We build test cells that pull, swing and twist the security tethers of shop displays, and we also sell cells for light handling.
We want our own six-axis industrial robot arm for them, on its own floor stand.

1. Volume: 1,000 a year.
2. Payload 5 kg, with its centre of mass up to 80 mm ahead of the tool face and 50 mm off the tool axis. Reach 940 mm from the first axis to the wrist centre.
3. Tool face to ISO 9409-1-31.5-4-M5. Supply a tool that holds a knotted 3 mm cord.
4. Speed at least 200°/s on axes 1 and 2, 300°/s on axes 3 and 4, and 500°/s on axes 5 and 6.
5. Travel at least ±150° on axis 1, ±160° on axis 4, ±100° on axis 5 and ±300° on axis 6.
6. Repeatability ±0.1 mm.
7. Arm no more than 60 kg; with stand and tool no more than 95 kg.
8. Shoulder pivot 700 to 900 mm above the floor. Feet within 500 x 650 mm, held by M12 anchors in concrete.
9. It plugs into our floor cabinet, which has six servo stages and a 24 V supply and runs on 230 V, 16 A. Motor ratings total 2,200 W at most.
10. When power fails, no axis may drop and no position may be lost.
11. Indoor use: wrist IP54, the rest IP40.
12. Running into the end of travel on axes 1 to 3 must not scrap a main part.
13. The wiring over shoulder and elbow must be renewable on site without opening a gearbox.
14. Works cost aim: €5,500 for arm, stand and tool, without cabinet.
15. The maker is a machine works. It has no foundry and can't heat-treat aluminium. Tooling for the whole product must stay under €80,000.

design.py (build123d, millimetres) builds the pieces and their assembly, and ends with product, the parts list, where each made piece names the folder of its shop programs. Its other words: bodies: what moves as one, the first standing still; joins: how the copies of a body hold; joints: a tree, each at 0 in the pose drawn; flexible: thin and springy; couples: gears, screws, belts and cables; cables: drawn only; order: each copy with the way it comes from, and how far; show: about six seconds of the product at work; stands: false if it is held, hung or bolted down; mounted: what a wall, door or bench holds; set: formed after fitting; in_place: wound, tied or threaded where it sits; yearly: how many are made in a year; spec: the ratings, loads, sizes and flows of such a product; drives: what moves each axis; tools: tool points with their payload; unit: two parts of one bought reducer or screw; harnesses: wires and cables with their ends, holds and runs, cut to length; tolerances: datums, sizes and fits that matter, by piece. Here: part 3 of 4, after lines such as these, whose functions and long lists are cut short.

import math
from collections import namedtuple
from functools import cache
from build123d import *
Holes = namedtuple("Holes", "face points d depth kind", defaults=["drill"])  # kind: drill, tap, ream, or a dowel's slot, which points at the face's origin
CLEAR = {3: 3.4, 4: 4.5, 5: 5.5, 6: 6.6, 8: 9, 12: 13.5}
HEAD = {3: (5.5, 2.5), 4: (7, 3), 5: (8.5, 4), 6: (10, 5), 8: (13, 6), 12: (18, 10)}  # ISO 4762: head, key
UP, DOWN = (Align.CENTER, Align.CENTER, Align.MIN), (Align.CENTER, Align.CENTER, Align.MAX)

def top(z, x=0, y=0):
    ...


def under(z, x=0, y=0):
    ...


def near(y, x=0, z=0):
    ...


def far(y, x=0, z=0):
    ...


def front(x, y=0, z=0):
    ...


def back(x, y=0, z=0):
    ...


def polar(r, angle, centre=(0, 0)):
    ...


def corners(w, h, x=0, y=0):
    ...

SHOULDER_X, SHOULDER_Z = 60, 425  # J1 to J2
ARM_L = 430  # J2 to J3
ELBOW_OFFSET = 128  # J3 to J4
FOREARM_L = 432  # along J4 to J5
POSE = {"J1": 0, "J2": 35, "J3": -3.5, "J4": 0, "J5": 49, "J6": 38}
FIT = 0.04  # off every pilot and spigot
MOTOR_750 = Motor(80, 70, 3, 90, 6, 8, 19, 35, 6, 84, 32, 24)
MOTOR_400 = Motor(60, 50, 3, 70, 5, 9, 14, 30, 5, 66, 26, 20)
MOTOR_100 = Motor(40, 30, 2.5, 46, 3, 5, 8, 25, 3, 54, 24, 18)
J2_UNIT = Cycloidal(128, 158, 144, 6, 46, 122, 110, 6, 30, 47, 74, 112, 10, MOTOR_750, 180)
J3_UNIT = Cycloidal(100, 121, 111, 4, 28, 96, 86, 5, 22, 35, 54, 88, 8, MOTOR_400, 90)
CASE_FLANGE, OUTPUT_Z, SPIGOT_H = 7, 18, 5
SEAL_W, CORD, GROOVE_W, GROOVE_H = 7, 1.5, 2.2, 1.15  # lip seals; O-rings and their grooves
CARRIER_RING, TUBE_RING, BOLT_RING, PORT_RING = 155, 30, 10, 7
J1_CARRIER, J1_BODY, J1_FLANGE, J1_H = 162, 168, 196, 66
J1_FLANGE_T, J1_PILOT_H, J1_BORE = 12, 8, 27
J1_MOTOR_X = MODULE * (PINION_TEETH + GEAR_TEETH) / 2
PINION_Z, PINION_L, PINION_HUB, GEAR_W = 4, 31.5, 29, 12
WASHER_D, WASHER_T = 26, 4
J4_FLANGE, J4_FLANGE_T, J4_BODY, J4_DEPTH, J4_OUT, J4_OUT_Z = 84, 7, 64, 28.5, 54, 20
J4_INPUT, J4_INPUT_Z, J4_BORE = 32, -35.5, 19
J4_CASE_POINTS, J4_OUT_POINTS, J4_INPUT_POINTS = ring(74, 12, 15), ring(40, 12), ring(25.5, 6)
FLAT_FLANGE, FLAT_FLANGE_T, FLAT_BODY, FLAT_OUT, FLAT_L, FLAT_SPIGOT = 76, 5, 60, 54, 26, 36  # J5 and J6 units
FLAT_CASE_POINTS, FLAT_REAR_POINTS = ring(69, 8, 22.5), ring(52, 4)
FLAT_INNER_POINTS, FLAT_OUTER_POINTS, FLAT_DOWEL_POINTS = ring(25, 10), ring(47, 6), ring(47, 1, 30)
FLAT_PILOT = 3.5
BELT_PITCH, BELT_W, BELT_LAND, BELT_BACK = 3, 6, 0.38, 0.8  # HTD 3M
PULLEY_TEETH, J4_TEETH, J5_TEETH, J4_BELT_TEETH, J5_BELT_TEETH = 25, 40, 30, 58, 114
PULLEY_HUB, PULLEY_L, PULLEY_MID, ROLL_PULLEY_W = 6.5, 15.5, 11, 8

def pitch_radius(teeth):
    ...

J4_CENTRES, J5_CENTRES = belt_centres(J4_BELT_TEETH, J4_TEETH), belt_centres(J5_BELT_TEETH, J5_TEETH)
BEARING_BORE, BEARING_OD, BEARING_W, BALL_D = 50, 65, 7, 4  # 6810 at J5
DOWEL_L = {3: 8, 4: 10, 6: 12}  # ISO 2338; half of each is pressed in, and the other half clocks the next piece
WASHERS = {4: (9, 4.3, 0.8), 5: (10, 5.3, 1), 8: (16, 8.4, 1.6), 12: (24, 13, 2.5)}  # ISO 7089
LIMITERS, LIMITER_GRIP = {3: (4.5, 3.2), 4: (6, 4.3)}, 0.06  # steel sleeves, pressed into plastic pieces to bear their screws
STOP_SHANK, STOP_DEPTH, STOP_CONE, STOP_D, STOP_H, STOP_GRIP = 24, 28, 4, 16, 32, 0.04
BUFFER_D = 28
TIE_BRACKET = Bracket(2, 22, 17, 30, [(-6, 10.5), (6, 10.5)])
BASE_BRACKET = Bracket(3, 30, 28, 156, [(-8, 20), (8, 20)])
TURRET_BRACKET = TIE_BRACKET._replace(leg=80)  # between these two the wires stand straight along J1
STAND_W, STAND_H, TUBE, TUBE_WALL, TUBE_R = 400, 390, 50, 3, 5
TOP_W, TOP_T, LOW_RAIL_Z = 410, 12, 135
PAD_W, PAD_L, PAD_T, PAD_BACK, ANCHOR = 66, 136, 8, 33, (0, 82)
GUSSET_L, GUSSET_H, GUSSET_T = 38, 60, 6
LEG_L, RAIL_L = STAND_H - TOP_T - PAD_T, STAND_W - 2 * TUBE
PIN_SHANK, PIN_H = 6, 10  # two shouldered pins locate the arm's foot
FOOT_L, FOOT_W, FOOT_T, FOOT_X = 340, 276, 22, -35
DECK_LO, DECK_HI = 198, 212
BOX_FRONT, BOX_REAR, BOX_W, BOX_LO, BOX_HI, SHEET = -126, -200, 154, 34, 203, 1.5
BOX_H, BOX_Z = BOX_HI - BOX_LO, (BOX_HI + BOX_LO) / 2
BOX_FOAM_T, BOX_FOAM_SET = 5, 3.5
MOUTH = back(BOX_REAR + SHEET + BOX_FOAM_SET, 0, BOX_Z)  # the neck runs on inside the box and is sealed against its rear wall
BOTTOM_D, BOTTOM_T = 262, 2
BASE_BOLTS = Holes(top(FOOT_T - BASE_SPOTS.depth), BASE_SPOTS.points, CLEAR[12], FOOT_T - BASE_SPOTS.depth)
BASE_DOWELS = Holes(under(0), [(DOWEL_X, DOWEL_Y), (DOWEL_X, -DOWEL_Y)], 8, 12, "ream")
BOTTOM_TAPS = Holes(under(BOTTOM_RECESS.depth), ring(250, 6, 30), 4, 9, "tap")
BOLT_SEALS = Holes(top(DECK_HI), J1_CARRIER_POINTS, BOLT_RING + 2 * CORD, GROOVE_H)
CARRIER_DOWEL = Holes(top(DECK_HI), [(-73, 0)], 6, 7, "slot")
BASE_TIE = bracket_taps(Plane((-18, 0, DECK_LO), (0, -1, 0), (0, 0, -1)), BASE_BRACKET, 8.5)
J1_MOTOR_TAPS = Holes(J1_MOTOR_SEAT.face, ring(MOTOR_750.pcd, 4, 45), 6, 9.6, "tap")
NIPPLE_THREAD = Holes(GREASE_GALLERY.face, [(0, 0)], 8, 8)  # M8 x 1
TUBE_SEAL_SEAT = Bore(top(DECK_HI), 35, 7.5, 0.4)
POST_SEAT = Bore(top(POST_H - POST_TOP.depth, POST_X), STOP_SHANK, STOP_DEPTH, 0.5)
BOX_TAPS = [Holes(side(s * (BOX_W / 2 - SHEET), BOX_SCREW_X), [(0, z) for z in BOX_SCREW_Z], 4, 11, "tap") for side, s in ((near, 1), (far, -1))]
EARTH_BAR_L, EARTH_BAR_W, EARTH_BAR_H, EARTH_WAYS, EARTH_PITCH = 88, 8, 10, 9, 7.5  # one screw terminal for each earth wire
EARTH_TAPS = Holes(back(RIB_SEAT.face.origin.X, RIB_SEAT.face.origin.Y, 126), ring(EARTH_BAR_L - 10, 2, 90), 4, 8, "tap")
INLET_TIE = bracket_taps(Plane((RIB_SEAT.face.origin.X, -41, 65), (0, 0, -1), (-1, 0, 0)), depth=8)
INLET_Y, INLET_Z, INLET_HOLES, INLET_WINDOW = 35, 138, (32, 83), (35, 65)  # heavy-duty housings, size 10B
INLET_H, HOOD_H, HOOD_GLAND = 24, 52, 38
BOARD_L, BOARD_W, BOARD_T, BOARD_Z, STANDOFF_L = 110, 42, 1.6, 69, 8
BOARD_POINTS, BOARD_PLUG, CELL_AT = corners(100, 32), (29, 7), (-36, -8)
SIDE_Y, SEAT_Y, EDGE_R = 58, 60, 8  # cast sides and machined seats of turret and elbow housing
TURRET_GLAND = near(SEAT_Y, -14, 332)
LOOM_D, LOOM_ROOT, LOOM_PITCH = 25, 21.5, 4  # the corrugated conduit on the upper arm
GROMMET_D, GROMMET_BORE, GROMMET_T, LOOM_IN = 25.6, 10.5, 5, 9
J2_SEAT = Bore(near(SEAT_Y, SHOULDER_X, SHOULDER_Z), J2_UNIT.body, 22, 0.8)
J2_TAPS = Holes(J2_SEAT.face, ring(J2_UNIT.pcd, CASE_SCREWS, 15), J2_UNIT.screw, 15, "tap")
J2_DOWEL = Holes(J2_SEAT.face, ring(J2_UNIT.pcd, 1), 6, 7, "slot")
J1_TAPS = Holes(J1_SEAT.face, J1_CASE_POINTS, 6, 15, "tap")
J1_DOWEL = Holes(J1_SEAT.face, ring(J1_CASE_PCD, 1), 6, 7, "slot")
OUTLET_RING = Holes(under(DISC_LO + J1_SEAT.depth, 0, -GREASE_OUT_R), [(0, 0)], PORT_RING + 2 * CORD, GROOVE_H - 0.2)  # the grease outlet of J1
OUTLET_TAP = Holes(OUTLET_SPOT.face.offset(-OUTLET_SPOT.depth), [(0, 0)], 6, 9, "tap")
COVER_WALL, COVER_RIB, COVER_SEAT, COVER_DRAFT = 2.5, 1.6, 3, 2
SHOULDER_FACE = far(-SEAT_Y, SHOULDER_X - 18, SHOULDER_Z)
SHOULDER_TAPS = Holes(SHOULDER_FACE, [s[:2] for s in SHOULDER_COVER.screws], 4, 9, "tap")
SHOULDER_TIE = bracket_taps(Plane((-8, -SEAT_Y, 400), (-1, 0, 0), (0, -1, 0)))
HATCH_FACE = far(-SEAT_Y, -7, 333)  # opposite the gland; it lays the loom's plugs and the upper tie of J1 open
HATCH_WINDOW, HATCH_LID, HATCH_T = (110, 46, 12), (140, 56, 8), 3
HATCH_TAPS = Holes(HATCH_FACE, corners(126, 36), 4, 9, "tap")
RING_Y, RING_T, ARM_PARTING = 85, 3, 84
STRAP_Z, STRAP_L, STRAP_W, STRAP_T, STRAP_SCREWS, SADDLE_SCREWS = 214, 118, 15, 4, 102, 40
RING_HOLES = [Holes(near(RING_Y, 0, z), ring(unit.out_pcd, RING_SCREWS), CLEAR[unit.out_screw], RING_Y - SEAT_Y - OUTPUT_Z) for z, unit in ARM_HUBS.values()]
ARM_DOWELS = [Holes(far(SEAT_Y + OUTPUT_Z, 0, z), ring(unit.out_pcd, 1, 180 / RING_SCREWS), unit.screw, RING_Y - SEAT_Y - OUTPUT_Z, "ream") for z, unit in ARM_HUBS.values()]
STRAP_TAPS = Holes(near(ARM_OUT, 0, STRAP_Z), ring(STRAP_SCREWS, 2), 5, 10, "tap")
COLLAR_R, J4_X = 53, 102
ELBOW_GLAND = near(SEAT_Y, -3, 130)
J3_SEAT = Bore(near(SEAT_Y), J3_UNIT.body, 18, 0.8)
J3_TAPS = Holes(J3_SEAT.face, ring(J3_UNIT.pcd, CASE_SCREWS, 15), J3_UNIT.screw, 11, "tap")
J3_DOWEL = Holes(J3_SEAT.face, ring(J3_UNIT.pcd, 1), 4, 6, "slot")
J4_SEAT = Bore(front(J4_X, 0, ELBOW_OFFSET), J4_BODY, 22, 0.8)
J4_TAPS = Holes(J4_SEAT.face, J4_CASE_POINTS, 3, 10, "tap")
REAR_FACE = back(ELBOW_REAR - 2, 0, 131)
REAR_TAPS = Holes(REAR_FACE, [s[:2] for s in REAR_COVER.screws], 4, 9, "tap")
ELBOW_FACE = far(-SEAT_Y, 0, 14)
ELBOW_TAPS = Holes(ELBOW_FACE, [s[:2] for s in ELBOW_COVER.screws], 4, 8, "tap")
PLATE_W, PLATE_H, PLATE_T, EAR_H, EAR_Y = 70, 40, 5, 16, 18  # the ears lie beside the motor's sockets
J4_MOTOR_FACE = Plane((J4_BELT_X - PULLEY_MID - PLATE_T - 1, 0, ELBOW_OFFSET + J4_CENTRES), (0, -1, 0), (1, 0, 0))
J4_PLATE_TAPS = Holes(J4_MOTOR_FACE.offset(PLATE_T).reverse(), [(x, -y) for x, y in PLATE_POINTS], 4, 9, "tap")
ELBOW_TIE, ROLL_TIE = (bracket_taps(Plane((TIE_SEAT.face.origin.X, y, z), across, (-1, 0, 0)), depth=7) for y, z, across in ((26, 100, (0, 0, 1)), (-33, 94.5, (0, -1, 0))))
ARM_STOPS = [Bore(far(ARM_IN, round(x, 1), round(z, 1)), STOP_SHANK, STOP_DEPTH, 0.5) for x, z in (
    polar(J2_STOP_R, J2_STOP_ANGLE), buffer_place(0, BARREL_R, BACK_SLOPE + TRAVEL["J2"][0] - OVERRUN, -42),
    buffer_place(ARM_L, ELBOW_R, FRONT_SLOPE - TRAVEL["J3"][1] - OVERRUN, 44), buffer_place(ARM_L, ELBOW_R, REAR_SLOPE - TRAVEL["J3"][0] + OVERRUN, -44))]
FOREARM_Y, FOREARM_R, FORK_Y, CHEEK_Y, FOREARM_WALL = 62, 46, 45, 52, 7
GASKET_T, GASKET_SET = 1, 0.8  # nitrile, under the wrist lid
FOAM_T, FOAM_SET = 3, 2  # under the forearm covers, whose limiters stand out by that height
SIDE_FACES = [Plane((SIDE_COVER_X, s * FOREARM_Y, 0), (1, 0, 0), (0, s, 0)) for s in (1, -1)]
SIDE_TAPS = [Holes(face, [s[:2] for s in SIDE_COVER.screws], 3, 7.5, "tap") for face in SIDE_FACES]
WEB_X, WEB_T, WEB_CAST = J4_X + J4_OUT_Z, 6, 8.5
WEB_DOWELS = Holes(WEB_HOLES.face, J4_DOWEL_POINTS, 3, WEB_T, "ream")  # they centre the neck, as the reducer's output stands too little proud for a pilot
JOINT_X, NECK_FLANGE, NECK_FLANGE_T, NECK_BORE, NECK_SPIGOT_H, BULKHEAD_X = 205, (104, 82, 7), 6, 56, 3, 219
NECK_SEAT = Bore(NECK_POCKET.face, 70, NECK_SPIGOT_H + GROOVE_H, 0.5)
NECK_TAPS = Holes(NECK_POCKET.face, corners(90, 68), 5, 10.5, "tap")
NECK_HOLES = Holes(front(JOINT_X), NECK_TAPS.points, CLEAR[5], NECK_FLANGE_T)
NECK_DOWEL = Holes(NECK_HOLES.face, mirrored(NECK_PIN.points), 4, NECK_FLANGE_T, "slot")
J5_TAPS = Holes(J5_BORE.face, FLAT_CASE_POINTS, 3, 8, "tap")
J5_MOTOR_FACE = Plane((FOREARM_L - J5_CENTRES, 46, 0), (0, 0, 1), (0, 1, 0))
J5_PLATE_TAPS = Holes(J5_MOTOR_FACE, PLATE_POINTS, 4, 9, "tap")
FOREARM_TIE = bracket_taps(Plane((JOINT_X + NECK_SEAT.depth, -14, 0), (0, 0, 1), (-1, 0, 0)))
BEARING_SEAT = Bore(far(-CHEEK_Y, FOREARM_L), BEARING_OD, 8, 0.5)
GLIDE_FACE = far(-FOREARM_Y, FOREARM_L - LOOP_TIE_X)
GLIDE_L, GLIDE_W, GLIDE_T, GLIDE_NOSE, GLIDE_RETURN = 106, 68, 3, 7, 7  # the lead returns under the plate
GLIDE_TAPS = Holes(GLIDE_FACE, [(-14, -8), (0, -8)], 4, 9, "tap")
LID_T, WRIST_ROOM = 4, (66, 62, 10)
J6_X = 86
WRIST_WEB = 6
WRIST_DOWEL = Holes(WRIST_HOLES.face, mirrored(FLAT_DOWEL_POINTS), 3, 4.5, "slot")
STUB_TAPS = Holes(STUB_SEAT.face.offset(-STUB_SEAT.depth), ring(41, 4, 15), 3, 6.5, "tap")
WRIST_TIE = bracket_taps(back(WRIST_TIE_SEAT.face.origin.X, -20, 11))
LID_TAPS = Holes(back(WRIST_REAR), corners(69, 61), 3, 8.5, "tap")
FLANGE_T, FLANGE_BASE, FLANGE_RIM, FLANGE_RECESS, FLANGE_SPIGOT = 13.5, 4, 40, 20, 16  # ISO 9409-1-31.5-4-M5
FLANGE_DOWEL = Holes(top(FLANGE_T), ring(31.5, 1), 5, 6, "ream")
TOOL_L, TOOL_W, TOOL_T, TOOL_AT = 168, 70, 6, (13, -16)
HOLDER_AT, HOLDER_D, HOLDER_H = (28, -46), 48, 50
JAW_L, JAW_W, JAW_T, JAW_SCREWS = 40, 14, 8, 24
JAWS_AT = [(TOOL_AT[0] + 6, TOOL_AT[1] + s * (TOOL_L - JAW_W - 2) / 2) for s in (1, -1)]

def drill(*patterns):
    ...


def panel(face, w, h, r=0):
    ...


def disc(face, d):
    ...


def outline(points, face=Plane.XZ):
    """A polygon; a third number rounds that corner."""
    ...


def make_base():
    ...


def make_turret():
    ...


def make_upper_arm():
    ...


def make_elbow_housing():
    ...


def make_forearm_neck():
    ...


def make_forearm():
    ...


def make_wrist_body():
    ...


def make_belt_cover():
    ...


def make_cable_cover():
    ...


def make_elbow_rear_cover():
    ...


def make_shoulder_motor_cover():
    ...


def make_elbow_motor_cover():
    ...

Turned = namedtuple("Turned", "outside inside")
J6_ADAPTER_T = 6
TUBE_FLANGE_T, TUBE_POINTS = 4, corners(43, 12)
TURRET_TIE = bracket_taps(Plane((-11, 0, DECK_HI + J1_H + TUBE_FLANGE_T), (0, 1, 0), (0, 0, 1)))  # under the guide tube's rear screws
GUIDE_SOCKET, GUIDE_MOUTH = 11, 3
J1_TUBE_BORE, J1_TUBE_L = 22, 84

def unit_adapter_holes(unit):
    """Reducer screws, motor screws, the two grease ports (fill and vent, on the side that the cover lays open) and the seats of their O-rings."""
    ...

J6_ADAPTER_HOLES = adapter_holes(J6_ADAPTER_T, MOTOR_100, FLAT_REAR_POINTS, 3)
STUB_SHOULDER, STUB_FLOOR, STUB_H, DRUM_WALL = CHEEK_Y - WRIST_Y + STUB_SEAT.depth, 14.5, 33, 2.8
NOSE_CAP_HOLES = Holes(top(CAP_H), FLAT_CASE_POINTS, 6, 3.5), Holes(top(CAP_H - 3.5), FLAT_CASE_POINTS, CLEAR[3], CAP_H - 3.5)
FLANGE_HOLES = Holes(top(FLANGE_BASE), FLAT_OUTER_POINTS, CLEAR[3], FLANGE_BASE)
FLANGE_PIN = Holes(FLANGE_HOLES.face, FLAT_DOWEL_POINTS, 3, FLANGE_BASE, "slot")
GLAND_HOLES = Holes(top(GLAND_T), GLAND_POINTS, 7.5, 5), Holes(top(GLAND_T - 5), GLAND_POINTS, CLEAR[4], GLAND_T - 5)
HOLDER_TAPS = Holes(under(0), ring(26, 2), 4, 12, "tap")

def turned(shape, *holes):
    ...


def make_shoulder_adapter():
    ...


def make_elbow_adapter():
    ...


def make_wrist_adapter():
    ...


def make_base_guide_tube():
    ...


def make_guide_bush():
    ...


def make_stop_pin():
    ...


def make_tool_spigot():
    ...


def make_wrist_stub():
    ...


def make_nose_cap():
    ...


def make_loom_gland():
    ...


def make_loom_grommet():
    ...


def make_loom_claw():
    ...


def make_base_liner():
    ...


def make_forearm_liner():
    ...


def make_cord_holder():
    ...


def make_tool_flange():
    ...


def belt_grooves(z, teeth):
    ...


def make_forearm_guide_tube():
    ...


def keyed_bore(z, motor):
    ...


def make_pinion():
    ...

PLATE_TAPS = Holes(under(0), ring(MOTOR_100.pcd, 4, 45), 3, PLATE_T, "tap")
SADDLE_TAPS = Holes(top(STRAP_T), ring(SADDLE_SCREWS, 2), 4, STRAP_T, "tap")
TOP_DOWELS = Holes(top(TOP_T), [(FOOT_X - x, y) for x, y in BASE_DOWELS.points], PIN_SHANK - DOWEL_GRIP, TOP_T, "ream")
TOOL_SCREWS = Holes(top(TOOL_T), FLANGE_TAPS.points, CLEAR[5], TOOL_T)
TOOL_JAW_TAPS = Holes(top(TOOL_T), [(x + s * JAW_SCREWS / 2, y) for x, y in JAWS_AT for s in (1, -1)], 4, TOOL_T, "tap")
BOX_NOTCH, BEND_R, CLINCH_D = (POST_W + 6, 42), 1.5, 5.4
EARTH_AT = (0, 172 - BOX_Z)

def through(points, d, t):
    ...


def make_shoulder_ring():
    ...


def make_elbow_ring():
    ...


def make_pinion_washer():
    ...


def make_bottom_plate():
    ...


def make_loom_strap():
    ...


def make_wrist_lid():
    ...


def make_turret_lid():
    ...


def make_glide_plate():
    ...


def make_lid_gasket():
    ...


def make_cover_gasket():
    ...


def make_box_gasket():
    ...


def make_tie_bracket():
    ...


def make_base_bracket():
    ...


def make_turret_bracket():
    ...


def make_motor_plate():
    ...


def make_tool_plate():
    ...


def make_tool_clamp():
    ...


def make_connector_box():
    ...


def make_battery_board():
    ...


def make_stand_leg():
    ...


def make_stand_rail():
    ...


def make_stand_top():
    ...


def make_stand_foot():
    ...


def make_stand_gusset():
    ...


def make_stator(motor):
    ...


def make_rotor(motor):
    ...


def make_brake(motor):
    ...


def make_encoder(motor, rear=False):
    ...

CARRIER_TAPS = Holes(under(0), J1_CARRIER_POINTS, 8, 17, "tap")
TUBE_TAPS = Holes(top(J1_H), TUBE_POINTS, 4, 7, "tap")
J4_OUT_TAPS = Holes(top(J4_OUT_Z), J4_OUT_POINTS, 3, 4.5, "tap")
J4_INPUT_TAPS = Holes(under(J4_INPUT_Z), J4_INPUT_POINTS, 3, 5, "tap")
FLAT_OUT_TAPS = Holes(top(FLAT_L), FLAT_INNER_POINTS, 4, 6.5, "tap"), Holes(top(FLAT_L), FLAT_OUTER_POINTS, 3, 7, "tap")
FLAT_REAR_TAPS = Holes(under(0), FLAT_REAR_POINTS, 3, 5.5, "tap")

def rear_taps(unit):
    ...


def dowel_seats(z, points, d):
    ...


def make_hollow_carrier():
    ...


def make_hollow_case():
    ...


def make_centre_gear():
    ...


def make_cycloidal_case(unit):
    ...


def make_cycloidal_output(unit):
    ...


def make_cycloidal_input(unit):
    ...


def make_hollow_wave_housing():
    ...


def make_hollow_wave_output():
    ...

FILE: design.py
def make_hollow_wave_input():
    r = (J4_INPUT - FIT) / 2
    return turned(Turned([(r, J4_INPUT_Z), (r, -J4_DEPTH - 0.5), (12, -J4_DEPTH - 0.5), (12, J4_OUT_Z + 1)], [(J4_BORE / 2, J4_INPUT_Z), (J4_BORE / 2, J4_OUT_Z + 1)]), J4_INPUT_TAPS)


@cache
def make_flat_wave_housing():
    r, flange, nose = (FLAT_BODY - FIT) / 2, (FLAT_FLANGE - FIT) / 2, FLAT_L - FLAT_PILOT - 1
    return turned(Turned([(flange, 0), (flange, FLAT_FLANGE_T), (r, FLAT_FLANGE_T), (r, nose - 0.5), (r - 0.5, nose)],
                         [(FLAT_SPIGOT / 2, 0), (FLAT_SPIGOT / 2, 5.5), (22.1, 5.5), (22.1, 17), (FLAT_OUT / 2 + 0.3, 17), (FLAT_OUT / 2 + 0.3, nose)]),
                  through(FLAT_CASE_POINTS, CLEAR[3], FLAT_FLANGE_T), FLAT_REAR_TAPS)


@cache
def make_flat_wave_output():
    r = (FLAT_OUT - FIT) / 2
    return turned(Turned([(22, 5.8), (22, 17.3), (r, 17.3), (r, FLAT_L - 0.4), (r - 0.4, FLAT_L)],
                         [(FLAT_SPIGOT / 2, 5.8), (FLAT_SPIGOT / 2, FLAT_L - 6.5), (FLANGE_SPIGOT / 2, FLAT_L - 6.5), (FLANGE_SPIGOT / 2, FLAT_L)]),
                  *FLAT_OUT_TAPS, dowel_seats(FLAT_L, FLAT_DOWEL_POINTS, 3))


def make_wave_generator(shaft=False):
    with BuildPart() as generator:
        extrude(disc(top(2.5), FLAT_SPIGOT - 0.2), FLAT_L - 9.2)
        if shaft:
            extrude(disc(top(2.5), MOTOR_100.shaft - 0.01), -18.5)
            extrude(panel(top(-2, MOTOR_100.shaft / 2), 0.8 * MOTOR_100.key, MOTOR_100.key - 0.02), -12)
        else:
            extrude(keyed_bore(0, MOTOR_100), 20, mode=Mode.SUBTRACT)
    return generator.part


# ---------------------------------------------------------------- belts, bearings, seals and hardware

PULLEY_TAP = Holes(near(10, 0, PULLEY_HUB / 2), [(0, 0)], 3, 6.5, "tap")
ROLL_PULLEY_HOLES = Holes(top(ROLL_PULLEY_W), J4_INPUT_POINTS, CLEAR[3], ROLL_PULLEY_W)


@cache
def make_pulley(teeth):
    r, rim = pitch_radius(teeth) - BELT_LAND, round(pitch_radius(teeth) + 1.6, 1)
    with BuildPart() as pulley:
        revolve(outline([(0, 0), (10, 0), (10, PULLEY_HUB), (rim, PULLEY_HUB), (rim, PULLEY_HUB + 1), (r, PULLEY_HUB + 1), (r, PULLEY_L - 1), (rim, PULLEY_L - 1), (rim, PULLEY_L), (0, PULLEY_L)]))
        extrude(belt_grooves(PULLEY_HUB + 1, teeth), PULLEY_L - PULLEY_HUB - 2, mode=Mode.SUBTRACT)
        extrude(keyed_bore(0, MOTOR_100), PULLEY_L, mode=Mode.SUBTRACT)
        drill(PULLEY_TAP)
    return pulley.part


def make_roll_pulley():
    r = pitch_radius(J4_TEETH) - BELT_LAND
    with BuildPart() as pulley:
        add(turned(Turned([(r, -3), (r, ROLL_PULLEY_W)], [(J4_INPUT / 2 + 0.4, -3), (J4_INPUT / 2, -2.6), (J4_INPUT / 2, 0), (J4_BORE / 2, 0), (J4_BORE / 2, ROLL_PULLEY_W)]), ROLL_PULLEY_HOLES))
        extrude(belt_grooves(0, J4_TEETH), ROLL_PULLEY_W, mode=Mode.SUBTRACT)
    return pulley.part


def make_belt(teeth, driven, centres):
    """From the motor's pulley at the origin to the driven one along y."""
    r1, r2 = pitch_radius(PULLEY_TEETH), pitch_radius(driven)
    lean = math.degrees(math.asin((r2 - r1) / centres))

    def loop(h):
        with BuildLine() as line:
            for s in (0, 180):
                side = s - lean if s == 0 else s + lean
                ThreePointArc((0, -r1 - h), polar(r1 + h, -45 - s / 2), polar(r1 + h, side))
                Line(polar(r1 + h, side), polar(r2 + h, side, (0, centres)))
            ThreePointArc(polar(r2 + h, -lean, (0, centres)), (0, centres + r2 + h), polar(r2 + h, 180 + lean, (0, centres)))
        return line.wire()

    def tooth(s):
        wrap, run = r1 * math.radians(90 - lean), centres * math.cos(math.radians(lean))
        if s < wrap:
            return polar(r1 - 0.65, math.degrees(s / r1) - 90)
        if s < wrap + run:
            return polar(s - wrap, 90 - lean, polar(r1 - 0.65, -lean))
        return polar(r2 - 0.65, math.degrees((s - wrap - run) / r2) - lean, (0, centres))

    half = [tooth(k * BELT_PITCH) for k in range(teeth // 2 + 1)]
    band = Face(loop(BELT_BACK), [loop(-BELT_LAND)])
    with BuildPart() as belt:
        with BuildSketch():
            add(band)
            with Locations(*half, *[(-x, y) for x, y in half[1:-1]]):
                Circle(0.85)
        extrude(amount=BELT_W / 2, both=True)
    return belt.part


@cache
def make_sleeve(outer, inner, height):
    return turned(Turned([(outer / 2, 0), (outer / 2, height)], [(inner / 2, 0), (inner / 2, height)] if inner else []))


def make_bearing_ring(inner=False):
    pitch = (BEARING_BORE + BEARING_OD) / 2
    with BuildPart() as race:
        add(make_sleeve(pitch - 2.5, BEARING_BORE, BEARING_W) if inner else make_sleeve(BEARING_OD, pitch - 2.3, BEARING_W))
        with Locations((0, 0, BEARING_W / 2)):
            Torus(pitch / 2, BALL_D / 2 + (0 if inner else FIT), mode=Mode.ADD if inner else Mode.SUBTRACT)
    return race.part


@cache
def make_pin(d, length):
    lead = min(0.1 * d, 0.5)
    return turned(Turned([(d / 2 - lead, 0), (d / 2, lead), (d / 2, length - lead), (d / 2 - lead, length)], []))


def make_locating_pin(diamond=False):  # shank m6, head g6
    r, shank = (BASE_DOWELS.d - FIT / 2) / 2, PIN_SHANK / 2
    with BuildPart() as pin:
        add(turned(Turned([(shank - 0.5, -PIN_H), (shank, 0.5 - PIN_H), (shank, 0), (r, 0), (r, PIN_H - 3), (r - 1, PIN_H)], [])))
        if diamond:  # relieved toward the round pin, so that the holes' spacing may stray
            extrude(disc(top(0), 10) - outline([(5.5, 0), (0, 3.2), (-5.5, 0), (0, -3.2)], Plane.XY), PIN_H, mode=Mode.SUBTRACT)
    return pin.part


def make_lip_seal(shaft, outer):  # DIN 3760 A
    r, big = shaft / 2, outer / 2
    with BuildPart() as seal:
        revolve(outline([(big - 0.5, 0), (big, 0.7), (big, SEAL_W - 0.7), (big - 0.5, SEAL_W), (big - 1.6, SEAL_W), (big - 1.6, 2), (r + 2.1, 2), (r + 2.4, 6), (r + 1.6, 6.6), (r, 5), (r + 1.5, 0)]))
    return seal.part


@cache
def make_o_ring(size):
    with BuildPart() as o_ring:
        Torus((size + CORD) / 2, CORD / 2)
    return o_ring.part


@cache
def make_screw(d, length):  # ISO 4762
    head, key = HEAD[d]
    with BuildPart() as screw:
        revolve(outline([(0, -length), (0.4 * d, -length), (d / 2, 0.1 * d - length), (d / 2, 0), (head / 2, 0), (head / 2, 0.9 * d), (head / 2 - 0.08 * d, d), (0, d)]))
        with BuildSketch(top(d)):
            RegularPolygon(key / 2, 6, major_radius=False)
        extrude(amount=-0.55 * d, mode=Mode.SUBTRACT)
    return screw.part


@cache
def make_set_screw(d, length):  # ISO 4026
    with BuildPart() as screw:
        Cylinder(d / 2, length, align=DOWN)
        chamfer(screw.faces().sort_by(Axis.Z)[0].edges(), min(0.12 * d, 0.7))
        with BuildSketch():
            RegularPolygon(d / 4, 6, major_radius=False)
        extrude(amount=-0.4 * length, mode=Mode.SUBTRACT)
    return screw.part


def hexagon(z, flats):
    with BuildSketch(top(z)) as sketch:
        RegularPolygon(flats / 2, 6, major_radius=False)
    return sketch.sketch


def make_earth_nut():  # ISO 10511 M4, self-locking
    with BuildPart() as nut:
        extrude(hexagon(0, 7), 3.2)
        Cylinder(3.3, 5, align=UP)
        Hole(2)
    return nut.part


@cache
def make_clinch_nut():
    return turned(Turned([(CLINCH_D / 2, -0.9), (CLINCH_D / 2, 0), (3.95, 0), (3.95, 2)], [(2, -0.9), (2, 2)]))


def make_grease_nipple():  # DIN 71412 A
    with BuildPart() as nipple:
        add(turned(Turned([(3.4, -5.5), (4, -4.9), (4, 0), (3, 3), (2.45, 4.4), (2.45, 5.8), (3.25, 6.8), (3.25, 7.9), (1.6, 10.5)], [])))
        extrude(hexagon(0, 9), 3)
        drill(Holes(top(3), [(0, 0)], 2.5, 8.5))
    return nipple.part


@cache
def make_anchor():
    with BuildPart() as anchor:
        Cylinder(6, PAD_T + 28, align=UP)
        extrude(disc(top(PAD_T), 24), 2.5)
        extrude(hexagon(PAD_T + 2.5, 18), 10.8)
    return anchor.part


def make_saddle():
    r = LOOM_D / 2
    with BuildPart() as saddle:
        with BuildSketch(Plane.XZ):
            Rectangle(SADDLE_SCREWS + 11, SHEET, align=(Align.CENTER, Align.MIN))
            for size, mode in ((r + SHEET, Mode.ADD), (r, Mode.SUBTRACT)):
                Rectangle(2 * size, r, align=(Align.CENTER, Align.MIN), mode=mode)
                with Locations((0, r)):
                    Circle(size, mode=mode)
            Rectangle(60, 5, align=(Align.CENTER, Align.MAX), mode=Mode.SUBTRACT)
        extrude(amount=STRAP_W / 2 - 0.5, both=True)
        revolve(panel(top(r, (LOOM_ROOT + LOOM_D + 1) / 4), (LOOM_D - LOOM_ROOT + 1) / 2, 1.2), Axis((0, 0, r), (0, -1, 0)), 180)  # the rib lies in a groove of the conduit
        drill(through(SADDLE_TAPS.points, CLEAR[4], SHEET))
    return saddle.part


EARTH_WAYS_AT = [(k - (EARTH_WAYS - 1) / 2) * EARTH_PITCH for k in range(EARTH_WAYS)]


def make_earth_bar():
    with BuildPart() as bar:
        extrude(panel(top(0), EARTH_BAR_W, EARTH_BAR_L), EARTH_BAR_H)
        with Locations(*[(0, y, EARTH_BAR_H) for y in EARTH_WAYS_AT]):  # the terminals' screws
            Cylinder(2.75, 3, align=UP)
        drill(Holes(front(EARTH_BAR_W / 2), [(y, 4) for y in EARTH_WAYS_AT], 4, EARTH_BAR_W), through(EARTH_TAPS.points, CLEAR[4], EARTH_BAR_H))
    return bar.part


INLET_SCREWS = Holes(top(6), corners(*INLET_HOLES), CLEAR[4], 6)
INSERT_IN = 6


@cache
def make_inlet():
    with BuildPart() as inlet:
        extrude(panel(top(0), 43, 93, 4), INLET_SCREWS.depth)
        extrude(panel(top(0), 43, 73, 5), INLET_H)
        extrude(panel(top(0), INLET_WINDOW[0] - 1, INLET_WINDOW[1] - 1, 2), -INSERT_IN)  # the insert's terminals
        for s in (1, -1):  # locking levers
            extrude(outline([(s * 12, 10, 2), (s * 32, 10, 2), (s * 26, INLET_H + 14, 2), (s * 16, INLET_H + 14, 2)], front(21.6)), 2.5)
            extrude(outline([(s * 12, 10, 2), (s * 32, 10, 2), (s * 26, INLET_H + 14, 2), (s * 16, INLET_H + 14, 2)], back(-21.6)), 2.5)
            extrude(disc(front(0, s * 22, 15), 7), 26, both=True)
        drill(INLET_SCREWS)
    return inlet.part


@cache
def make_hood():
    gland = far(-30, 0, INLET_H + HOOD_GLAND - 2)
    with BuildPart() as hood:
        extrude(panel(top(INLET_H), 43, 73, 6), HOOD_H)
        fillet(hood.faces().sort_by(Axis.Z)[-1].edges(), 5)
        extrude(disc(gland, 25), 28)
        extrude(gland * Rot(0, 0, 30) * hexagon(12, 27), 9)
    return hood.part


# ---------------------------------------------------------------- where the links stand

AT_BASE = Pos(FOOT_X, 0, STAND_H) * Rot(0, 0, 180)
AT_TURRET = AT_BASE * Rot(0, 0, POSE["J1"])
AT_ARM = AT_TURRET * Pos(SHOULDER_X, 0, SHOULDER_Z) * Rot(0, POSE["J2"], 0)
AT_ELBOW = AT_ARM * Pos(0, 0, ARM_L) * Rot(0, POSE["J3"], 0)
AT_FOREARM = AT_ELBOW * Pos(0, 0, ELBOW_OFFSET) * Rot(POSE["J4"], 0, 0)
AT_WRIST = AT_FOREARM * Pos(FOREARM_L, 0, 0) * Rot(0, POSE["J5"], 0)
AT_FLANGE = AT_WRIST * Rot(POSE["J6"], 0, 0) * front(J6_X + FLAT_L).location


def on(frame, face, z=0, turn=0):
    return frame * face.location * Pos(0, 0, z) * Rot(0, 0, turn)


def spots(frame, holes, z=0):
    return [on(frame, holes.face, z) * Pos(x, y) for x, y in holes.points]


AT_LEGS = [Pos(x, y) * Rot(0, 0, 0 if y > 0 else 180) for x, y in corners(STAND_W - TUBE, STAND_W - TUBE)]
AT_RAILS = [Rot(0, 0, 90 * k) * front(-RAIL_L / 2, (STAND_W - TUBE) / 2, z).location for z in (LOW_RAIL_Z, STAND_H - TOP_T - TUBE / 2) for k in range(4)]
AT_TOP = Pos(0, 0, STAND_H - TOP_T)
AT_BOX = on(AT_BASE, front(BOX_REAR, 0, BOX_Z))
AT_INLETS = [on(AT_BASE, back(BOX_REAR, y, INLET_Z)) for y in (-INLET_Y, INLET_Y)]
AT_BOARD = AT_BOX * Pos(0, BOARD_Z - BOX_Z, STANDOFF_L)
AT_J1 = on(AT_BASE, top(DECK_HI))
AT_J1_CASE = on(AT_TURRET, top(DECK_HI))
AT_J2, AT_J3, AT_J4 = on(AT_TURRET, J2_SEAT.face), on(AT_ELBOW, J3_SEAT.face), on(AT_ELBOW, J4_SEAT.face)
AT_J5, AT_J6 = on(AT_FOREARM, far(CHEEK_Y + FLAT_FLANGE_T, FOREARM_L)), on(AT_WRIST, front(J6_X))
AT_J2_OUT, AT_J3_OUT, AT_J4_OUT = on(AT_ARM, near(SEAT_Y)), on(AT_ARM, near(SEAT_Y, 0, ARM_L)), on(AT_FOREARM, front(J4_X))
AT_J5_OUT, AT_J6_OUT = on(AT_WRIST, far(CHEEK_Y + FLAT_FLANGE_T)), AT_FLANGE * Pos(0, 0, -FLAT_L)
AT_J2_ADAPTER, AT_J3_ADAPTER = AT_J2 * Pos(0, 0, -J2_UNIT.back), AT_J3 * Pos(0, 0, -J3_UNIT.back)
AT_ROTOR = {
    "J1": on(AT_BASE, top(DECK_LO, J1_MOTOR_X)),
    "J2": AT_J2_ADAPTER * Pos(0, 0, -J2_UNIT.adapter),
    "J3": AT_J3_ADAPTER * Pos(0, 0, -J3_UNIT.adapter),
    "J4": on(AT_ELBOW, J4_MOTOR_FACE),
    "J5": on(AT_FOREARM, J5_MOTOR_FACE),
    "J6": AT_J6 * Pos(0, 0, -J6_ADAPTER_T),
}
AT_MOTOR = {j: AT_ROTOR[j] * Rot(0, 0, turn) for j, turn in {"J1": 180, "J2": -90, "J3": 0, "J4": 90, "J5": 180, "J6": 180}.items()}
MOTORS = {"J1": MOTOR_750, "J2": MOTOR_750, "J3": MOTOR_400, "J4": MOTOR_100, "J5": MOTOR_100, "J6": MOTOR_100}
AT_PINION = AT_ROTOR["J1"] * Pos(0, 0, PINION_Z)
AT_ROLL_PULLEY = on(AT_ELBOW, back(J4_X + J4_INPUT_Z, 0, ELBOW_OFFSET))
AT_REAR, AT_NECK = on(AT_ELBOW, REAR_FACE), on(AT_FOREARM, NECK_HOLES.face)
AT_PULLEYS = [AT_ROTOR["J4"] * Pos(0, 0, PLATE_T + 1), AT_ROTOR["J5"] * Pos(0, 0, 12), AT_ROTOR["J5"] * Pos(0, J5_CENTRES, 12)]
AT_WRIST_BEARING, AT_STUB, AT_GLIDE = on(AT_FOREARM, BEARING_SEAT.face, -BEARING_W), on(AT_WRIST, STUB_TAPS.face), on(AT_FOREARM, GLIDE_FACE)
AT_GLANDS = [on(AT_TURRET, TURRET_GLAND), on(AT_ELBOW, ELBOW_GLAND)]
AT_STRAP = on(AT_ARM, STRAP_TAPS.face)
AT_TOOL = AT_FLANGE * Pos(0, 0, FLANGE_T)
AT_LID = on(AT_WRIST, LID_TAPS.face)
SEAL_Z = MOTOR_750.pilot_h + GROOVE_H + 0.3
GASKET_Z, FOAM_Z = (GASKET_SET - GASKET_T) / 2, (FOAM_SET - FOAM_T) / 2
AT_STOPS = [on(AT_BASE, POST_SEAT.face), *[on(AT_ARM, seat.face) for seat in ARM_STOPS]]
AT_PORTS = spots(AT_J2_ADAPTER, unit_adapter_holes(J2_UNIT)[2]) + spots(AT_J3_ADAPTER, unit_adapter_holes(J3_UNIT)[2]) + spots(AT_TURRET, OUTLET_TAP)
AT_NIPPLE, AT_EARTH_BAR, AT_BASE_BRACKET = (on(AT_BASE, feature.face) for feature in (NIPPLE_THREAD, EARTH_TAPS, BASE_TIE))
AT_TURRET_BRACKET = on(AT_TURRET, TURRET_TIE.face)
AT_FOOT_PINS = spots(AT_TOP, TOP_DOWELS)
# Each tie bracket: its body, its link, its screws, and whether its leg points past its seat, away from the screws' heads.
TIES = {"inlet": ("base", AT_BASE, INLET_TIE, True), "shoulder": ("turret", AT_TURRET, SHOULDER_TIE, False),
        "elbow": ("elbow", AT_ELBOW, ELBOW_TIE, True), "roll": ("elbow", AT_ELBOW, ROLL_TIE, False),
        "forearm": ("forearm", AT_FOREARM, FOREARM_TIE, True), "wrist": ("wrist", AT_WRIST, WRIST_TIE, True)}
AT_TIES = {name: on(link, taps.face, TIE_BRACKET.t * past) * Rot(0, 180 * past, 0) for name, (_, link, taps, past) in TIES.items()}
# Each plastic piece that screws go through: their size, and where its limiters stand.
LIMITED = {"Shoulder motor cover": (4, spots(AT_TURRET, SHOULDER_TAPS)), "Elbow motor cover": (4, spots(AT_ELBOW, ELBOW_TAPS)), "Elbow rear cover": (4, spots(AT_ELBOW, REAR_TAPS)),
           "Glide plate": (4, spots(AT_FOREARM, GLIDE_TAPS)), "Belt cover": (3, spots(AT_FOREARM, SIDE_TAPS[0])), "Cable cover": (3, spots(AT_FOREARM, SIDE_TAPS[1]))}
PLUG_WASHER_T = 1
LUG_T = 1  # of an earth wire's ring

# Each set of socket screws: thread, length, the body that carries it, and where the heads bear.
# Heads or threads bear on aluminium, so they are tightened as class 8.8: M3 1.1, M4 2.5, M5 5, M6 9, M8 23 and M12 75 N m.
# Only the M3 of the tool flange, which join steel to steel, are tightened as class 12.9, to 2 N m.
# All go in with thread locker, but for the grease plugs and the screws of plastic pieces, which have a nylon patch and their own torques:
# M3 0.7 and M4 1.5 N m on the steel limiters, and 0.5 N m in the cord holder.
SCREWS = {
    "foot": (12, 35, "base", spots(AT_BASE, BASE_BOLTS, WASHERS[12][2])),
    "bottom plate": (4, 10, "base", spots(AT_BASE, BOTTOM_TAPS, BOTTOM_T)),
    "box near": (4, 10, "base", spots(AT_BASE, BOX_TAPS[0], SHEET)),
    "box far": (4, 10, "base", spots(AT_BASE, BOX_TAPS[1], SHEET)),
    "inlets": (4, 12, "base", [p for at in AT_INLETS for p in spots(at, INLET_SCREWS)]),
    "earth bar": (4, 16, "base", spots(AT_BASE, EARTH_TAPS, EARTH_BAR_H)),
    "base bracket": (4, 10, "base", spots(AT_BASE, BASE_TIE, BASE_BRACKET.t)),
    "turret bracket": (4, 10, "turret", spots(AT_TURRET, TURRET_TIE, TURRET_BRACKET.t)),
    **{f"{name} bracket": (4, 8, body, spots(link, taps, TIE_BRACKET.t)) for name, (body, link, taps, _) in TIES.items()},
    "board": (3, 6, "base", spots(AT_BOARD, through(BOARD_POINTS, 3, BOARD_T))),
    "J1 carrier": (8, 30, "base", spots(AT_J1, CARRIER_TAPS, DECK_HI - DECK_LO + WASHERS[8][2])),
    "J1 motor": (6, 16, "base", spots(AT_BASE, J1_MOTOR_TAPS, MOTOR_750.flange)),
    "pinion": (6, 16, "J1 rotor", spots(AT_PINION, through([(0, 0)], 6, PINION_L + WASHER_T))),
    "J1 case": (6, 25, "turret", spots(AT_TURRET, J1_TAPS, J1_FLANGE_T)),
    "J1 tube": (4, 10, "turret", spots(AT_J1_CASE, TUBE_TAPS, TUBE_FLANGE_T)[::3]),
    "J2 adapter": (6, 20, "turret", spots(AT_J2, rear_taps(J2_UNIT), J2_UNIT.adapter)),
    "J2 motor": (6, 16, "turret", spots(AT_J2_ADAPTER, unit_adapter_holes(J2_UNIT)[1], MOTOR_750.flange)),
    "J2 case": (6, 20, "turret", spots(AT_TURRET, J2_TAPS, CASE_FLANGE)),
    "turret gland": (4, 12, "turret", spots(AT_GLANDS[0], GLAND_HOLES[1])),
    "shoulder cover": (4, 10, "turret", spots(AT_TURRET, SHOULDER_TAPS, COVER_SEAT)),
    "hatch": (4, 10, "turret", spots(AT_TURRET, HATCH_TAPS, HATCH_T)),
    "J2 ring": (6, 20, "upper arm", spots(AT_ARM, RING_HOLES[0], RING_T)),
    "J3 ring": (5, 20, "upper arm", spots(AT_ARM, RING_HOLES[1], RING_T)),
    "strap": (5, 12, "upper arm", spots(AT_ARM, STRAP_TAPS, STRAP_T)),
    "saddle": (4, 8, "upper arm", spots(AT_STRAP, SADDLE_TAPS, SHEET)),
    "J3 adapter": (4, 16, "elbow", spots(AT_J3, rear_taps(J3_UNIT), J3_UNIT.adapter)),
    "J3 motor": (5, 16, "elbow", spots(AT_J3_ADAPTER, unit_adapter_holes(J3_UNIT)[1], MOTOR_400.flange)),
    "J3 case": (4, 16, "elbow", spots(AT_ELBOW, J3_TAPS, CASE_FLANGE)),
    "J4 motor": (3, 10, "elbow", spots(AT_ROTOR["J4"], PLATE_TAPS, MOTOR_100.flange)),
    "J4 plate": (4, 12, "elbow", spots(AT_ELBOW, J4_PLATE_TAPS, PLATE_T + WASHERS[4][2])),
    "J4 case": (3, 16, "elbow", spots(AT_ELBOW, J4_TAPS, J4_FLANGE_T)),
    "J4 pulley": (3, 12, "J4 input", spots(AT_J4, J4_INPUT_TAPS, ROLL_PULLEY_W)),
    "elbow gland": (4, 12, "elbow", spots(AT_GLANDS[1], GLAND_HOLES[1])),
    "rear cover": (4, 10, "elbow", spots(AT_ELBOW, REAR_TAPS, COVER_SEAT)),
    "elbow cover": (4, 10, "elbow", spots(AT_ELBOW, ELBOW_TAPS, COVER_SEAT)),
    "J4 output": (3, 10, "forearm", spots(AT_J4_OUT, J4_OUT_TAPS, WEB_T)),
    "neck": (5, 16, "forearm", spots(AT_FOREARM, NECK_TAPS, NECK_FLANGE_T + WASHERS[5][2])),
    "J5 case": (3, 12, "forearm", spots(AT_FOREARM, J5_TAPS, FLAT_FLANGE_T)),
    "J5 motor": (3, 10, "forearm", spots(AT_ROTOR["J5"], PLATE_TAPS, MOTOR_100.flange)),
    "J5 plate": (4, 12, "forearm", spots(AT_FOREARM, J5_PLATE_TAPS, PLATE_T + WASHERS[4][2])),
    "glide plate": (4, 10, "forearm", spots(AT_FOREARM, GLIDE_TAPS, GLIDE_T)),
    "belt cover": (3, 10, "forearm", spots(AT_FOREARM, SIDE_TAPS[0], FOAM_SET + COVER_SEAT)),
    "cable cover": (3, 10, "forearm", spots(AT_FOREARM, SIDE_TAPS[1], FOAM_SET + COVER_SEAT)),
    "J5 output": (4, 12, "wrist", spots(AT_J5_OUT, FLAT_OUT_TAPS[0], WRIST_WEB)),
    "stub": (3, 20, "wrist", spots(AT_WRIST, STUB_TAPS, STUB_FLOOR)),
    "J6 adapter": (3, 10, "wrist", spots(AT_J6, FLAT_REAR_TAPS, J6_ADAPTER_T)),
    "J6 motor": (3, 10, "wrist", spots(AT_J6, J6_ADAPTER_HOLES[1], MOTOR_100.flange)),
    "nose cap": (3, 30, "wrist", spots(AT_J6 * Pos(0, 0, FLAT_FLANGE_T), NOSE_CAP_HOLES[1])),
    "lid": (3, 12, "wrist", spots(AT_WRIST, LID_TAPS, GASKET_SET + LID_T)),
    "flange": (3, 10, "flange", spots(AT_FLANGE, FLANGE_HOLES)),
    "tool": (5, 12, "flange", spots(AT_TOOL, TOOL_SCREWS)),
    "holder": (4, 16, "flange", spots(AT_TOOL * Pos(*HOLDER_AT, TOOL_T), HOLDER_TAPS, TOOL_T)),
    "clamps": (4, 12, "flange", [AT_TOOL * under(-JAW_T, x, y).location for x, y in TOOL_JAW_TAPS.points]),
}


def screws(d, length):
    return [place * make_screw(d, length) for *size, _, places in SCREWS.values() if size == [d, length] for place in places]


def limiters(d, length):
    return [at * make_sleeve(*LIMITERS[d], length) for size, places in LIMITED.values() if size == d for at in places]


def dowels(frame, holes):
    return [at * make_pin(holes.d, DOWEL_L[holes.d]) for at in spots(frame, holes, -DOWEL_L[holes.d] / 2)]


if __name__ == "__main__":
    assembly = Compound(children=[
        *[at * make_stand_foot() for at in AT_LEGS],  # Stand foot
        *[at * Pos(0, 0, PAD_T) * make_stand_leg() for at in AT_LEGS],  # Stand leg
        *[on(at, front(-GUSSET_T / 2, TUBE / 2, PAD_T)) * make_stand_gusset() for at in AT_LEGS],  # Stand gusset
        *[at * make_stand_rail() for at in AT_RAILS],  # Stand rail
        AT_TOP * make_stand_top(),  # Stand top-1
        *[at * Pos(*ANCHOR) * make_anchor() for at in AT_LEGS],  # Floor anchor
        AT_FOOT_PINS[0] * make_locating_pin(),  # Round foot pin-1
        AT_FOOT_PINS[1] * make_locating_pin(diamond=True),  # Diamond foot pin-1
        AT_BASE * make_base(),  # Base-1
        on(AT_BASE, BOTTOM_TAPS.face) * make_bottom_plate(),  # Bottom plate-1
        AT_BOX * make_connector_box(),  # Connector box-1
        on(AT_BASE, MOUTH, (BOX_FOAM_SET - BOX_FOAM_T) / 2) * make_box_gasket(),  # Box gasket-1
        AT_INLETS[0] * make_inlet(),  # Motor socket-1
        AT_INLETS[1] * make_inlet(),  # Signal socket-1
        AT_INLETS[0] * make_hood(),  # Motor hood-1
        AT_INLETS[1] * make_hood(),  # Signal hood-1
        *[on(at, under(-SHEET, x, y)) * make_clinch_nut() for at in AT_INLETS for x, y in INLET_SCREWS.points],  # Clinch nut
        *[AT_BOARD * Pos(x, y, -STANDOFF_L) * make_sleeve(4.2, 3, STANDOFF_L) for x, y in BOARD_POINTS],  # Standoff
        AT_BOARD * make_battery_board(),  # Battery board-1
        AT_BOX * Pos(*EARTH_AT) * make_sleeve(4, 0, 10),  # Earth stud-1
        AT_BOX * Pos(*EARTH_AT, SHEET + LUG_T + WASHERS[4][2]) * make_earth_nut(),  # Earth nut-1

        AT_EARTH_BAR * make_earth_bar(),  # Earth bar-1
        AT_BASE_BRACKET * make_base_bracket(),  # Base bracket-1
        AT_TURRET_BRACKET * make_turret_bracket(),  # Turret bracket-1
        *[at * make_tie_bracket() for at in AT_TIES.values()],  # Tie bracket
        AT_NIPPLE * make_grease_nipple(),  # Grease nipple-1
        AT_J1 * make_hollow_carrier(),  # J1 reducer carrier-1
        AT_J1_CASE * make_hollow_case(),  # J1 reducer case-1
        AT_J1 * make_centre_gear(),  # J1 reducer centre gear-1
        AT_J1 * Pos(0, 0, GROOVE_H / 2) * make_o_ring(CARRIER_RING),  # Carrier O ring-1
        *[at * make_o_ring(BOLT_RING) for at in spots(AT_BASE, BOLT_SEALS, -GROOVE_H / 2)],  # Bolt O ring
        AT_J1_CASE * Pos(0, 0, J1_H - GROOVE_H / 2) * make_o_ring(TUBE_RING),  # Tube O ring-1
        AT_J1 * Pos(0, 0, -TUBE_SEAL_SEAT.depth) * make_lip_seal(25, TUBE_SEAL_SEAT.d),  # J1 lip seal-1
        AT_J1_CASE * Pos(0, 0, J1_H) * make_base_guide_tube(),  # Base guide tube-1
        AT_J1_CASE * Pos(0, 0, J1_H - J1_TUBE_L) * make_base_liner(),  # Base liner-1
        AT_PINION * make_pinion(),  # Pinion-1
        AT_PINION * Pos(0, 0, PINION_L) * make_pinion_washer(),  # Pinion washer-1
        *[AT_MOTOR[j] * make_stator(MOTOR_750) for j in ("J1", "J2")],  # Motor 750 W stator
        *[AT_ROTOR[j] * make_rotor(MOTOR_750) for j in ("J1", "J2")],  # Motor 750 W rotor
        *[AT_MOTOR[j] * make_brake(MOTOR_750) for j in ("J1", "J2")],  # Motor 750 W brake
        *[AT_MOTOR[j] * make_encoder(MOTOR_750) for j in ("J1", "J2")],  # Motor 750 W encoder
        *[AT_MOTOR[j] * Pos(0, 0, MOTOR_750.pilot_h + GROOVE_H / 2) * make_o_ring(67) for j in ("J1", "J2")],  # Large motor O ring
        AT_TURRET * make_turret(),  # Turret-1
        AT_J2 * make_cycloidal_case(J2_UNIT),  # J2 reducer case-1
        AT_J2_OUT * make_cycloidal_output(J2_UNIT),  # J2 reducer output-1
        AT_J2 * make_cycloidal_input(J2_UNIT),  # J2 reducer input-1
        AT_J2_ADAPTER * make_shoulder_adapter(),  # Shoulder adapter-1
        AT_J2_ADAPTER * Pos(0, 0, GROOVE_H / 2) * make_o_ring(J2_UNIT.spigot + 4),  # J2 O ring-1
        AT_ROTOR["J2"] * Pos(0, 0, SEAL_Z) * make_lip_seal(J2_UNIT.hub, J2_UNIT.seal),  # J2 lip seal-1
        on(AT_TURRET, SHOULDER_FACE) * make_shoulder_motor_cover(),  # Shoulder motor cover-1
        on(AT_TURRET, HATCH_FACE) * make_turret_lid(),  # Turret lid-1
        *[at * make_loom_gland() for at in AT_GLANDS],  # Loom gland
        *[at * Rot(0, 0, turn) * make_loom_claw() for at in AT_GLANDS for turn in (-90, 90)],  # Loom claw
        *[at * Pos(0, 0, -LOOM_IN - GROMMET_T) * make_loom_grommet() for at in AT_GLANDS],  # Loom grommet
        AT_ARM * make_upper_arm(),  # Upper arm-1
        on(AT_ARM, RING_HOLES[0].face) * make_shoulder_ring(),  # Shoulder ring-1
        on(AT_ARM, RING_HOLES[1].face) * make_elbow_ring(),  # Elbow ring-1
        AT_STRAP * make_loom_strap(),  # Loom strap-1
        AT_STRAP * Pos(0, 0, STRAP_T) * make_saddle(),  # Loom saddle-1
        *[at * make_stop_pin() for at in AT_STOPS],  # Stop pin
        *[at * make_sleeve(BUFFER_D, STOP_D - 0.5, STOP_H) for at in AT_STOPS],  # Stop buffer
        AT_ELBOW * make_elbow_housing(),  # Elbow housing-1
        AT_J3 * make_cycloidal_case(J3_UNIT),  # J3 reducer case-1
        AT_J3_OUT * make_cycloidal_output(J3_UNIT),  # J3 reducer output-1
        AT_J3 * make_cycloidal_input(J3_UNIT),  # J3 reducer input-1
        AT_J3_ADAPTER * make_elbow_adapter(),  # Elbow adapter-1
        AT_J3_ADAPTER * Pos(0, 0, GROOVE_H / 2) * make_o_ring(J3_UNIT.spigot + 4),  # J3 O ring-1
        AT_ROTOR["J3"] * Pos(0, 0, SEAL_Z) * make_lip_seal(J3_UNIT.hub, J3_UNIT.seal),  # J3 lip seal-1
        AT_MOTOR["J3"] * Pos(0, 0, MOTOR_400.pilot_h + GROOVE_H / 2) * make_o_ring(47),  # Small motor O ring-1
        AT_MOTOR["J3"] * make_stator(MOTOR_400),  # Motor 400 W stator-1
        AT_ROTOR["J3"] * make_rotor(MOTOR_400),  # Motor 400 W rotor-1
        AT_MOTOR["J3"] * make_brake(MOTOR_400),  # Motor 400 W brake-1
        AT_MOTOR["J3"] * make_encoder(MOTOR_400),  # Motor 400 W encoder-1
        *[at * make_sleeve(10, 6.2, PLUG_WASHER_T) for at in AT_PORTS],  # Plug washer
        *[at * Pos(0, 0, PLUG_WASHER_T) * make_screw(6, 8) for at in AT_PORTS],  # Grease plug
        *[at * make_o_ring(PORT_RING) for at in spots(AT_J2_ADAPTER, unit_adapter_holes(J2_UNIT)[3], -GROOVE_H / 2)],  # Port O ring
        *[at * make_o_ring(PORT_RING) for at in spots(AT_J3_ADAPTER, unit_adapter_holes(J3_UNIT)[3], -GROOVE_H / 2)],  # Port O ring
        *[at * make_o_ring(PORT_RING) for at in spots(AT_TURRET, OUTLET_RING, GROOVE_H / 2 - OUTLET_RING.depth)],  # Port O ring
        on(AT_ELBOW, ELBOW_FACE) * make_elbow_motor_cover(),  # Elbow motor cover-1
        on(AT_ELBOW, REAR_FACE) * make_elbow_rear_cover(),  # Elbow rear cover-1
        *[AT_MOTOR[j] * make_stator(MOTOR_100) for j in ("J4", "J5")],  # Motor 100 W stator
        *[AT_ROTOR[j] * make_rotor(MOTOR_100) for j in ("J4", "J5")],  # Motor 100 W rotor
        *[AT_MOTOR[j] * make_brake(MOTOR_100) for j in ("J4", "J5")],  # Motor 100 W brake
        *[AT_MOTOR[j] * make_encoder(MOTOR_100) for j in ("J4", "J5")],  # Motor 100 W encoder
        *[AT_ROTOR[j] * make_motor_plate() for j in ("J4", "J5")],  # Motor plate
        *[at * make_pulley(PULLEY_TEETH) for at in AT_PULLEYS[:2]],  # Pulley
        AT_PULLEYS[2] * make_pulley(J5_TEETH),  # Wrist pulley-1
        *[on(at, PULLEY_TAP.face, -1) * make_set_screw(3, 5) for at in AT_PULLEYS],  # Pulley set screw
        AT_PULLEYS[0] * Pos(0, 0, PULLEY_MID) * make_belt(J4_BELT_TEETH, J4_TEETH, J4_CENTRES),  # J4 belt-1
        AT_PULLEYS[1] * Pos(0, 0, PULLEY_MID) * make_belt(J5_BELT_TEETH, J5_TEETH, J5_CENTRES),  # J5 belt-1
        AT_J4 * make_hollow_wave_housing(),  # J4 reducer housing-1
        AT_J4_OUT * make_hollow_wave_output(),  # J4 reducer output-1
        AT_J4 * make_hollow_wave_input(),  # J4 wave generator-1
        AT_ROLL_PULLEY * make_roll_pulley(),  # Roll pulley-1
        AT_WRIST_BEARING * make_bearing_ring(),  # Wrist bearing outer ring-1
        AT_WRIST_BEARING * make_bearing_ring(inner=True),  # Wrist bearing inner ring-1
        AT_FOREARM * make_forearm_neck(),  # Forearm neck-1
        AT_NECK * Pos(0, 0, NECK_SPIGOT_H + GROOVE_H / 2) * make_o_ring(NECK_SEAT.d - 2 * CORD),  # Neck O ring-1
        AT_FOREARM * make_forearm(),  # Forearm-1
        on(AT_FOREARM, front(WEB_X + WEB_T)) * make_guide_bush(),  # Guide bush-1
        on(AT_FOREARM, back(WEB_X + WEB_T + GUIDE_SOCKET)) * make_forearm_guide_tube(),  # Forearm guide tube-1
        on(AT_FOREARM, back(WEB_X + WEB_T + GUIDE_SOCKET + GUIDE_MOUTH)) * make_forearm_liner(),  # Forearm liner-1
        *[on(AT_FOREARM, face, FOAM_Z) * make_cover_gasket() for face in SIDE_FACES],  # Cover gasket
        on(AT_FOREARM, SIDE_FACES[0], FOAM_SET) * make_belt_cover(),  # Belt cover-1
        on(AT_FOREARM, SIDE_FACES[1], FOAM_SET) * make_cable_cover(),  # Cable cover-1
        AT_J5 * make_flat_wave_housing(),  # J5 reducer housing-1
        AT_J5_OUT * make_flat_wave_output(),  # J5 reducer output-1
        AT_J5 * Rot(0, 0, 90) * make_wave_generator(shaft=True),  # J5 wave generator-1
        AT_STUB * make_wrist_stub(),  # Wrist stub-1
        AT_GLIDE * make_glide_plate(),  # Glide plate-1
        AT_WRIST * make_wrist_body(),  # Wrist body-1
        AT_LID * Pos(0, 0, GASKET_Z) * make_lid_gasket(),  # Lid gasket-1
        AT_LID * Pos(0, 0, GASKET_SET) * make_wrist_lid(),  # Wrist lid-1
        AT_J6 * make_flat_wave_housing(),  # J6 reducer housing-1
        AT_J6_OUT * make_flat_wave_output(),  # J6 reducer output-1
        AT_J6 * make_wave_generator(),  # J6 wave generator-1
        AT_J6 * make_wrist_adapter(),  # Wrist adapter-1
        AT_MOTOR["J6"] * make_stator(MOTOR_100),  # Wrist motor stator-1
        AT_ROTOR["J6"] * make_rotor(MOTOR_100),  # Wrist motor rotor-1
        AT_MOTOR["J6"] * make_brake(MOTOR_100),  # Wrist motor brake-1
        AT_MOTOR["J6"] * make_encoder(MOTOR_100, rear=True),  # Wrist motor encoder-1
        AT_J6 * Pos(0, 0, FLAT_FLANGE_T) * make_nose_cap(),  # Nose cap-1
        *(dowels(AT_BASE, CARRIER_DOWEL) + dowels(AT_TURRET, J1_DOWEL) + dowels(AT_TURRET, J2_DOWEL) + dowels(AT_ARM, ARM_DOWELS[0])),  # Large dowel
        *(dowels(AT_ARM, ARM_DOWELS[1]) + dowels(AT_ELBOW, J3_DOWEL) + dowels(AT_FOREARM, NECK_DOWEL)),  # Small dowel
        *(dowels(AT_WRIST, WRIST_DOWEL) + dowels(AT_FLANGE, FLANGE_PIN._replace(face=top(0))) + dowels(AT_FOREARM, WEB_DOWELS)),  # Output dowel
        AT_FLANGE * make_tool_flange(),  # Tool flange-1
        spots(AT_FLANGE, FLANGE_DOWEL, -5)[0] * make_pin(5, 10),  # Tool dowel-1
        AT_TOOL * make_tool_plate(),  # Tool plate-1
        AT_TOOL * make_tool_spigot(),  # Tool spigot-1
        *[AT_TOOL * Pos(x, y, -JAW_T) * make_tool_clamp() for x, y in JAWS_AT],  # Tool clamp
        AT_TOOL * Pos(*HOLDER_AT, TOOL_T) * make_cord_holder(),  # Cord holder-1
        *[at * make_sleeve(*WASHERS[12]) for at in spots(AT_BASE, BASE_BOLTS)],  # Washer M12
        *[at * make_sleeve(*WASHERS[4]) for at in spots(AT_ELBOW, J4_PLATE_TAPS, PLATE_T) + spots(AT_FOREARM, J5_PLATE_TAPS, PLATE_T) + [AT_BOX * Pos(*EARTH_AT, SHEET + LUG_T)]],  # Washer M4
        *[at * make_sleeve(*WASHERS[5]) for at in spots(AT_FOREARM, NECK_TAPS, NECK_FLANGE_T)],  # Washer M5
        *[at * make_sleeve(*WASHERS[8]) for at in spots(AT_J1, CARRIER_TAPS, DECK_HI - DECK_LO)],  # Washer M8
        *limiters(3, FOAM_SET + COVER_SEAT),  # Limiter M3
        *limiters(4, COVER_SEAT),  # Limiter M4
        *screws(3, 6),  # Screw M3x6
        *screws(3, 10),  # Screw M3x10
        *screws(3, 12),  # Screw M3x12
        *screws(3, 16),  # Screw M3x16
        *screws(3, 20),  # Screw M3x20
        *screws(3, 30),  # Screw M3x30
        *screws(4, 8),  # Screw M4x8
